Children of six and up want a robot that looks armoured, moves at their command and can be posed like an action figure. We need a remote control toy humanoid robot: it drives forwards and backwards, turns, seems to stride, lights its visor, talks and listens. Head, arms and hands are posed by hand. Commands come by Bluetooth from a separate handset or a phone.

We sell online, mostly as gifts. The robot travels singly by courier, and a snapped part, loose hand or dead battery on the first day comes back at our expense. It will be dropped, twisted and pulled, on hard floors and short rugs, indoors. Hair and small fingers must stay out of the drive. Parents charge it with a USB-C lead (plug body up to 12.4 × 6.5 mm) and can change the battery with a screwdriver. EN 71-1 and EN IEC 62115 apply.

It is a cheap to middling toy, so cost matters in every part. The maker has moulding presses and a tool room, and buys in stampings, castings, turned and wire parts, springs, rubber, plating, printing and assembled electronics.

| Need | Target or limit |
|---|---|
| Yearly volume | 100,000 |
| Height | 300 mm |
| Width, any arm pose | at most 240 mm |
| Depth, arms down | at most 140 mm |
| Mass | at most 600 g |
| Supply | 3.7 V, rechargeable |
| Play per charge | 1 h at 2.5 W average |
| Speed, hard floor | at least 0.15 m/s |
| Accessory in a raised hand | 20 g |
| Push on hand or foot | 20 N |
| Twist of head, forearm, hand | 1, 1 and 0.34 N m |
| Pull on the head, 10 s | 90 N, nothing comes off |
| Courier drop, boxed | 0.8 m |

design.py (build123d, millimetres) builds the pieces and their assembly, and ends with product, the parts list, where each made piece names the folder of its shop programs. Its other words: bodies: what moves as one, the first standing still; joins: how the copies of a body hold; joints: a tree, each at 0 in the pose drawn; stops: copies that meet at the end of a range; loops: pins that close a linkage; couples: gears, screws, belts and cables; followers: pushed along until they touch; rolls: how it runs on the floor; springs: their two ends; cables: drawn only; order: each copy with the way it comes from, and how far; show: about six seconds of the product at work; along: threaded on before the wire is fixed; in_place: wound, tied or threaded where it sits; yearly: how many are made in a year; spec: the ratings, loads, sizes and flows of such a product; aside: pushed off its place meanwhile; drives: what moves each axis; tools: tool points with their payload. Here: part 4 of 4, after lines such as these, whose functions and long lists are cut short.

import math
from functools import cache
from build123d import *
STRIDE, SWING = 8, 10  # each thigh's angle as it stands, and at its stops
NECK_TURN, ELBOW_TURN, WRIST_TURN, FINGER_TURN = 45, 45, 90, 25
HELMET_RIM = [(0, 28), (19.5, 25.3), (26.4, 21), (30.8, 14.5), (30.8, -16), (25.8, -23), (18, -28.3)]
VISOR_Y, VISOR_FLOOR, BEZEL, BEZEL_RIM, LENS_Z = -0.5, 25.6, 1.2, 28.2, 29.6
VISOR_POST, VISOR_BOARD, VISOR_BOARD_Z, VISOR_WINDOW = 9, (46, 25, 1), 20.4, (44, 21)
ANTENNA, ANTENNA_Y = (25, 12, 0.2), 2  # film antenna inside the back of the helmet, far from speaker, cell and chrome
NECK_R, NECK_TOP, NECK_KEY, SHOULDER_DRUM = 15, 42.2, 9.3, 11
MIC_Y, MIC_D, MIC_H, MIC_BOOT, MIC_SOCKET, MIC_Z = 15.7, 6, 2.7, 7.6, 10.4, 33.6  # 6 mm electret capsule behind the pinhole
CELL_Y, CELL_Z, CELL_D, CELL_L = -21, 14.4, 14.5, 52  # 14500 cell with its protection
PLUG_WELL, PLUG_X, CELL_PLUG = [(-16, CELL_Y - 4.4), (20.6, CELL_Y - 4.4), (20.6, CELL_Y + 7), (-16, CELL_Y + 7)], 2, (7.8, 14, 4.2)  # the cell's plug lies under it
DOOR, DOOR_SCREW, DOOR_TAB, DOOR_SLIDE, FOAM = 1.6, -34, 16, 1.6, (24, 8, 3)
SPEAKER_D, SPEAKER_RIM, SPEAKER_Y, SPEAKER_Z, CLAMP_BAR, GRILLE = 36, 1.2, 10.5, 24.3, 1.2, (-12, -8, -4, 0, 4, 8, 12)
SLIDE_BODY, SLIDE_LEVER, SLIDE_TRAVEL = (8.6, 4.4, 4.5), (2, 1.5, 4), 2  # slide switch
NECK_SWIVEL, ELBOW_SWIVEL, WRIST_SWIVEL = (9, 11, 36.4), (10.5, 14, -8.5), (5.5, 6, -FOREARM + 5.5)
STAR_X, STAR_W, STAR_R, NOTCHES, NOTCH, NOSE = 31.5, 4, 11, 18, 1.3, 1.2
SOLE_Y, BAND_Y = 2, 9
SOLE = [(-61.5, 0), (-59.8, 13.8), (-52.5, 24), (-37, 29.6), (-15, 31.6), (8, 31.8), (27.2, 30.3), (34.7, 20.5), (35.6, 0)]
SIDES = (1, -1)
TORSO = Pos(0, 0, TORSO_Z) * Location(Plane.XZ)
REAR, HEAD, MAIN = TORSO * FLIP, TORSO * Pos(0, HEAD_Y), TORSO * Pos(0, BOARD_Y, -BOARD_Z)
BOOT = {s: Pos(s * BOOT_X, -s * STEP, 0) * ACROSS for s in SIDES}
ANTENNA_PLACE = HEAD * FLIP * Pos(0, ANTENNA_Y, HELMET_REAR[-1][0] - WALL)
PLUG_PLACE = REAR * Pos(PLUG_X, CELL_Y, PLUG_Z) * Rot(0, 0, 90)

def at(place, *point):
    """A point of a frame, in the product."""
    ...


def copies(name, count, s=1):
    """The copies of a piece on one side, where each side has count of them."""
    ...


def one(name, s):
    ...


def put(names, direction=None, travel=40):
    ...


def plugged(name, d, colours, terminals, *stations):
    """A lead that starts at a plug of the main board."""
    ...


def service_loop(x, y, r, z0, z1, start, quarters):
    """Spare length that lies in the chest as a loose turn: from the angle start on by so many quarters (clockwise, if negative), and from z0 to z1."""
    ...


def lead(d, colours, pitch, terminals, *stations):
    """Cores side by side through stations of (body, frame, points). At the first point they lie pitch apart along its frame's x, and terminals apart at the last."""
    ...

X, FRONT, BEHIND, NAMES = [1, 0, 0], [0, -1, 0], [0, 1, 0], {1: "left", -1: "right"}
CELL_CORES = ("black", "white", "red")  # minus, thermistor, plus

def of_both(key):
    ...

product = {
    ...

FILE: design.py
    # Supply rails. USB-C 5 V, 0.3 A: the charger only, which reads the cell's thermistor; while a lead is in, the robot stays off.
    # Cell 3.7 V, 1.5 A through the resettable fuse and the MOSFET that the slide switch turns on, so the switch stops both drives: the DRV8833 (one bridge and one
    # two-core lead for each motor, held to 0.36 A), the amplifier (speaker lead, 0.2 A) and the visor's LEDs (visor lead, 0.04 A).
    # 3.3 V, 0.35 A from the low-dropout regulator: radio module (antenna lead) and microphone amplifier (microphone lead).
    # There are no brakes or encoders; a bridge shorts its resting motor, and the firmware ramps each start and stop over 0.3 s.
    # The commands come by Bluetooth from a handset or a phone, which is a product of its own
    # Every lead from the front half has a service loop, so that it is plugged, and unplugged, with the back lying open 80 mm away.
    "cables": [*of_both("cables"),
               *plugged("visor", 0.8, ("blue", "black"), 1, ("torso", TORSO, (-23, 17, -1), *service_loop(-15, 10, 8, 4, 20, 180, 6), (-6, 21, 15), (-2, 26, 4), (-1.2, NECK_SWIVEL[2] - 3, 0.5)),
                        ("head", TORSO, (-1.2, NECK_TOP + 4, 0.5)), ("head", HEAD, (-1, -14, 1), (0, -4, 6), (0, VISOR_Y, 13), (0, VISOR_Y, VISOR_BOARD_Z - VISOR_BOARD[2] - 1))),
               *plugged("antenna", 1.13, ("grey",), 0, ("torso", TORSO, (10, 22.5, -2.5), *service_loop(1, 13.5, 13.5, -2, -2.5, 0, -2), (-7, 23, -3), (0, 27.5, -2), (1, NECK_SWIVEL[2] - 3, -1)),
                        ("head", TORSO, (1, NECK_TOP + 4, -1)), ("head", HEAD, (1, -12, -3), (0, -1, -10)), ("head", ANTENNA_PLACE, (0, 0, -7), (0, 0, -ANTENNA[2]))),
               *plugged("microphone", 0.8, ("black", "white"), 2.4, ("torso", TORSO, (23.5, 17, 0), *service_loop(13.5, 10, 10, 6, 22, 0, -6), (0.5, MIC_Y - 0.5, 27.5), (0, MIC_Y, MIC_Z - 0.3))),
               *plugged("speaker", 0.8, ("black", "yellow"), 4, ("torso", TORSO, (22, 3.5, -3.5), (18, 14, -6.5), (15, 25, -7.5), (6, 29, -8.5)),
                        ("torso", REAR, (0, 30.4, 14.5), (0, 28.5, 19.4), (0, SPEAKER_Y + 13, SPEAKER_Z - 4.8))),
               *plugged("cell", 1, CELL_CORES, 2, ("torso", REAR, (6.5, -5, 2.5), (13.5, -7, 3), (DOOR_TAB + 1.4, -12, 4.6), (DOOR_TAB + 1.4, -17, 5)),
                        ("torso", PLUG_PLACE, (0.4, -11.8, 2.1), (0, -CELL_PLUG[1] / 2, 2.1))),
               *lead(1, CELL_CORES[::-1], 2, 1, ("torso", PLUG_PLACE, (0, CELL_PLUG[1] / 2, 2.1), (0.8, 11, 2.2), (3.4, 15, 3.4)),
                     ("torso", REAR * Pos(0, CELL_Y, CELL_Z) * Rot(45, 0, 0) * Rot(0, 0, 90), (0, 17, -8.6), (0, 21, -8.2), (0, CELL_L / 2 - 1.5, -CELL_D / 2 - 0.5)))],
    "order": [
        *of_both("order"),
        {"group": "neck", "steps": [put("Neck peg-1"), {"put": ["Neck O-ring-1"], "in_place": "opened"}]},
        {"group": "skull", "steps": [put("Helmet rear-1"), put("Antenna-1", FRONT)]},
        {"group": "head", "steps": [put("Helmet front-1"), *(put(name, FRONT) for name in ("Visor bezel-1", "Visor lens-1", "Light ring-1")),
                                    *(put(name, BEHIND, 50) for name in ("Reflector-1", "Visor board-1", copies("Visor screw", 2), "@left ear", "@right ear", "@neck", "@skull", copies("Helmet screw", 4)))]},
        {"group": "hip frame", "steps": [put("Hip plate-1"), *(put(name, [-1, 0, 0], 90) for name in ("Hip shaft-1", "Link rod-1", "Rocker-1", "Hip plate-2"))]},
        {"group": "board", "steps": [put("Main board-1"), put(["Switch body-1", "Switch lever-1"], BEHIND)]},
        {"group": "back", "steps": [put("Torso rear-1"), *(put(name, FRONT) for name in (["Speaker basket-1", "Speaker cone-1"], "Speaker clamp-1", "@board", copies("Board screw", 2), "Socket screw-1"))]},
        {"group": "triangle", "steps": [put("Chest triangle-1"), put("Microphone boot-1", BEHIND), put("Microphone-1", BEHIND)]},
        {"group": "door", "steps": [put("Battery door-1"), put("Foam pad-1", FRONT)]},
        put("Torso front-1"), *(put(name, FRONT) for name in (["Left chest insert-1", "Right chest insert-1"], "@triangle", "Chest plate-1")),
        *(put(name, BEHIND, 80) for name in (copies("Plate screw", 2), "@hip frame", "Rocker spring-1", "@left detent", "@right detent")), *of_both("hang"),
        *({**put(f"@{NAMES[s]} arm", BEHIND, 80), "aside": {one(name, s): [0, 0, -NOTCH] for name in ("Detent", "Detent clip")}} for s in SIDES),
        *(put(name, BEHIND, 80) for name in ("@head", "@back", copies("Torso screw", 6), "Cell plug-1", "Cell-1")),
        {"put": ["@door"], "path": [[0, 0, -DOOR_SLIDE - 0.1], [0, 30, 0]]}, put("Door screw-1", BEHIND)],
    "show": [{"move": {"switch": SLIDE_TRAVEL}, "seconds": 0.4},
             {"light": True, "move": {"neck": 30, "left shoulder": 80, "right shoulder": -40, "left finger": FINGER_TURN, "right finger": FINGER_TURN}, "seconds": 1},
             {"move": {"left hip": -2 * STRIDE, "roll": 60, "left elbow": 35, "right wrist": 70}, "seconds": 1},
             {"move": {"left hip": 0, "roll": 120, "neck": -30, "left shoulder": -40, "right shoulder": 80}, "seconds": 1},
             {"move": {"left hip": -2 * STRIDE, "roll": 180, "right elbow": -35, "left wrist": -70, "left finger": 0, "right finger": 0}, "seconds": 1},
             {"move": {"left hip": 0, "roll": 0, "neck": 0, "left shoulder": 0, "right shoulder": 0, "left elbow": 0, "right elbow": 0, "left wrist": 0, "right wrist": 0}, "seconds": 2}],
    "spec": {"size": [None, None, 300], "grams": 460, "volts": 3.7, "watts": 2.5, "run_hours": 1,
             # Rough play: 20 N on a claw or a boot, and a twist of neck, elbow and wrist. The joints do no work: each moment acts against the joint's stop
             # The 90 N is the toy standards' pull of ten seconds, under which nothing may come off; it is no lasting load
             "loads": [{"joint": "neck", "newton_metres": 1}, {"joint": "left shoulder", "newton_metres": 2.2}, {"joint": "left elbow", "newton_metres": 1},
                       {"joint": "left wrist", "newton_metres": 0.34}, {"on": "Left boot outer-1", "newtons": 20, "way": BEHIND, "at": at(BOOT[1], SOLE[2][0], BAND_Y, SOLE[2][1])},
                       {"on": "Helmet front-1", "newtons": 90, "way": [0, 0, 1], "at": at(HEAD, 0, HELMET_RIM[0][1])}]},
}
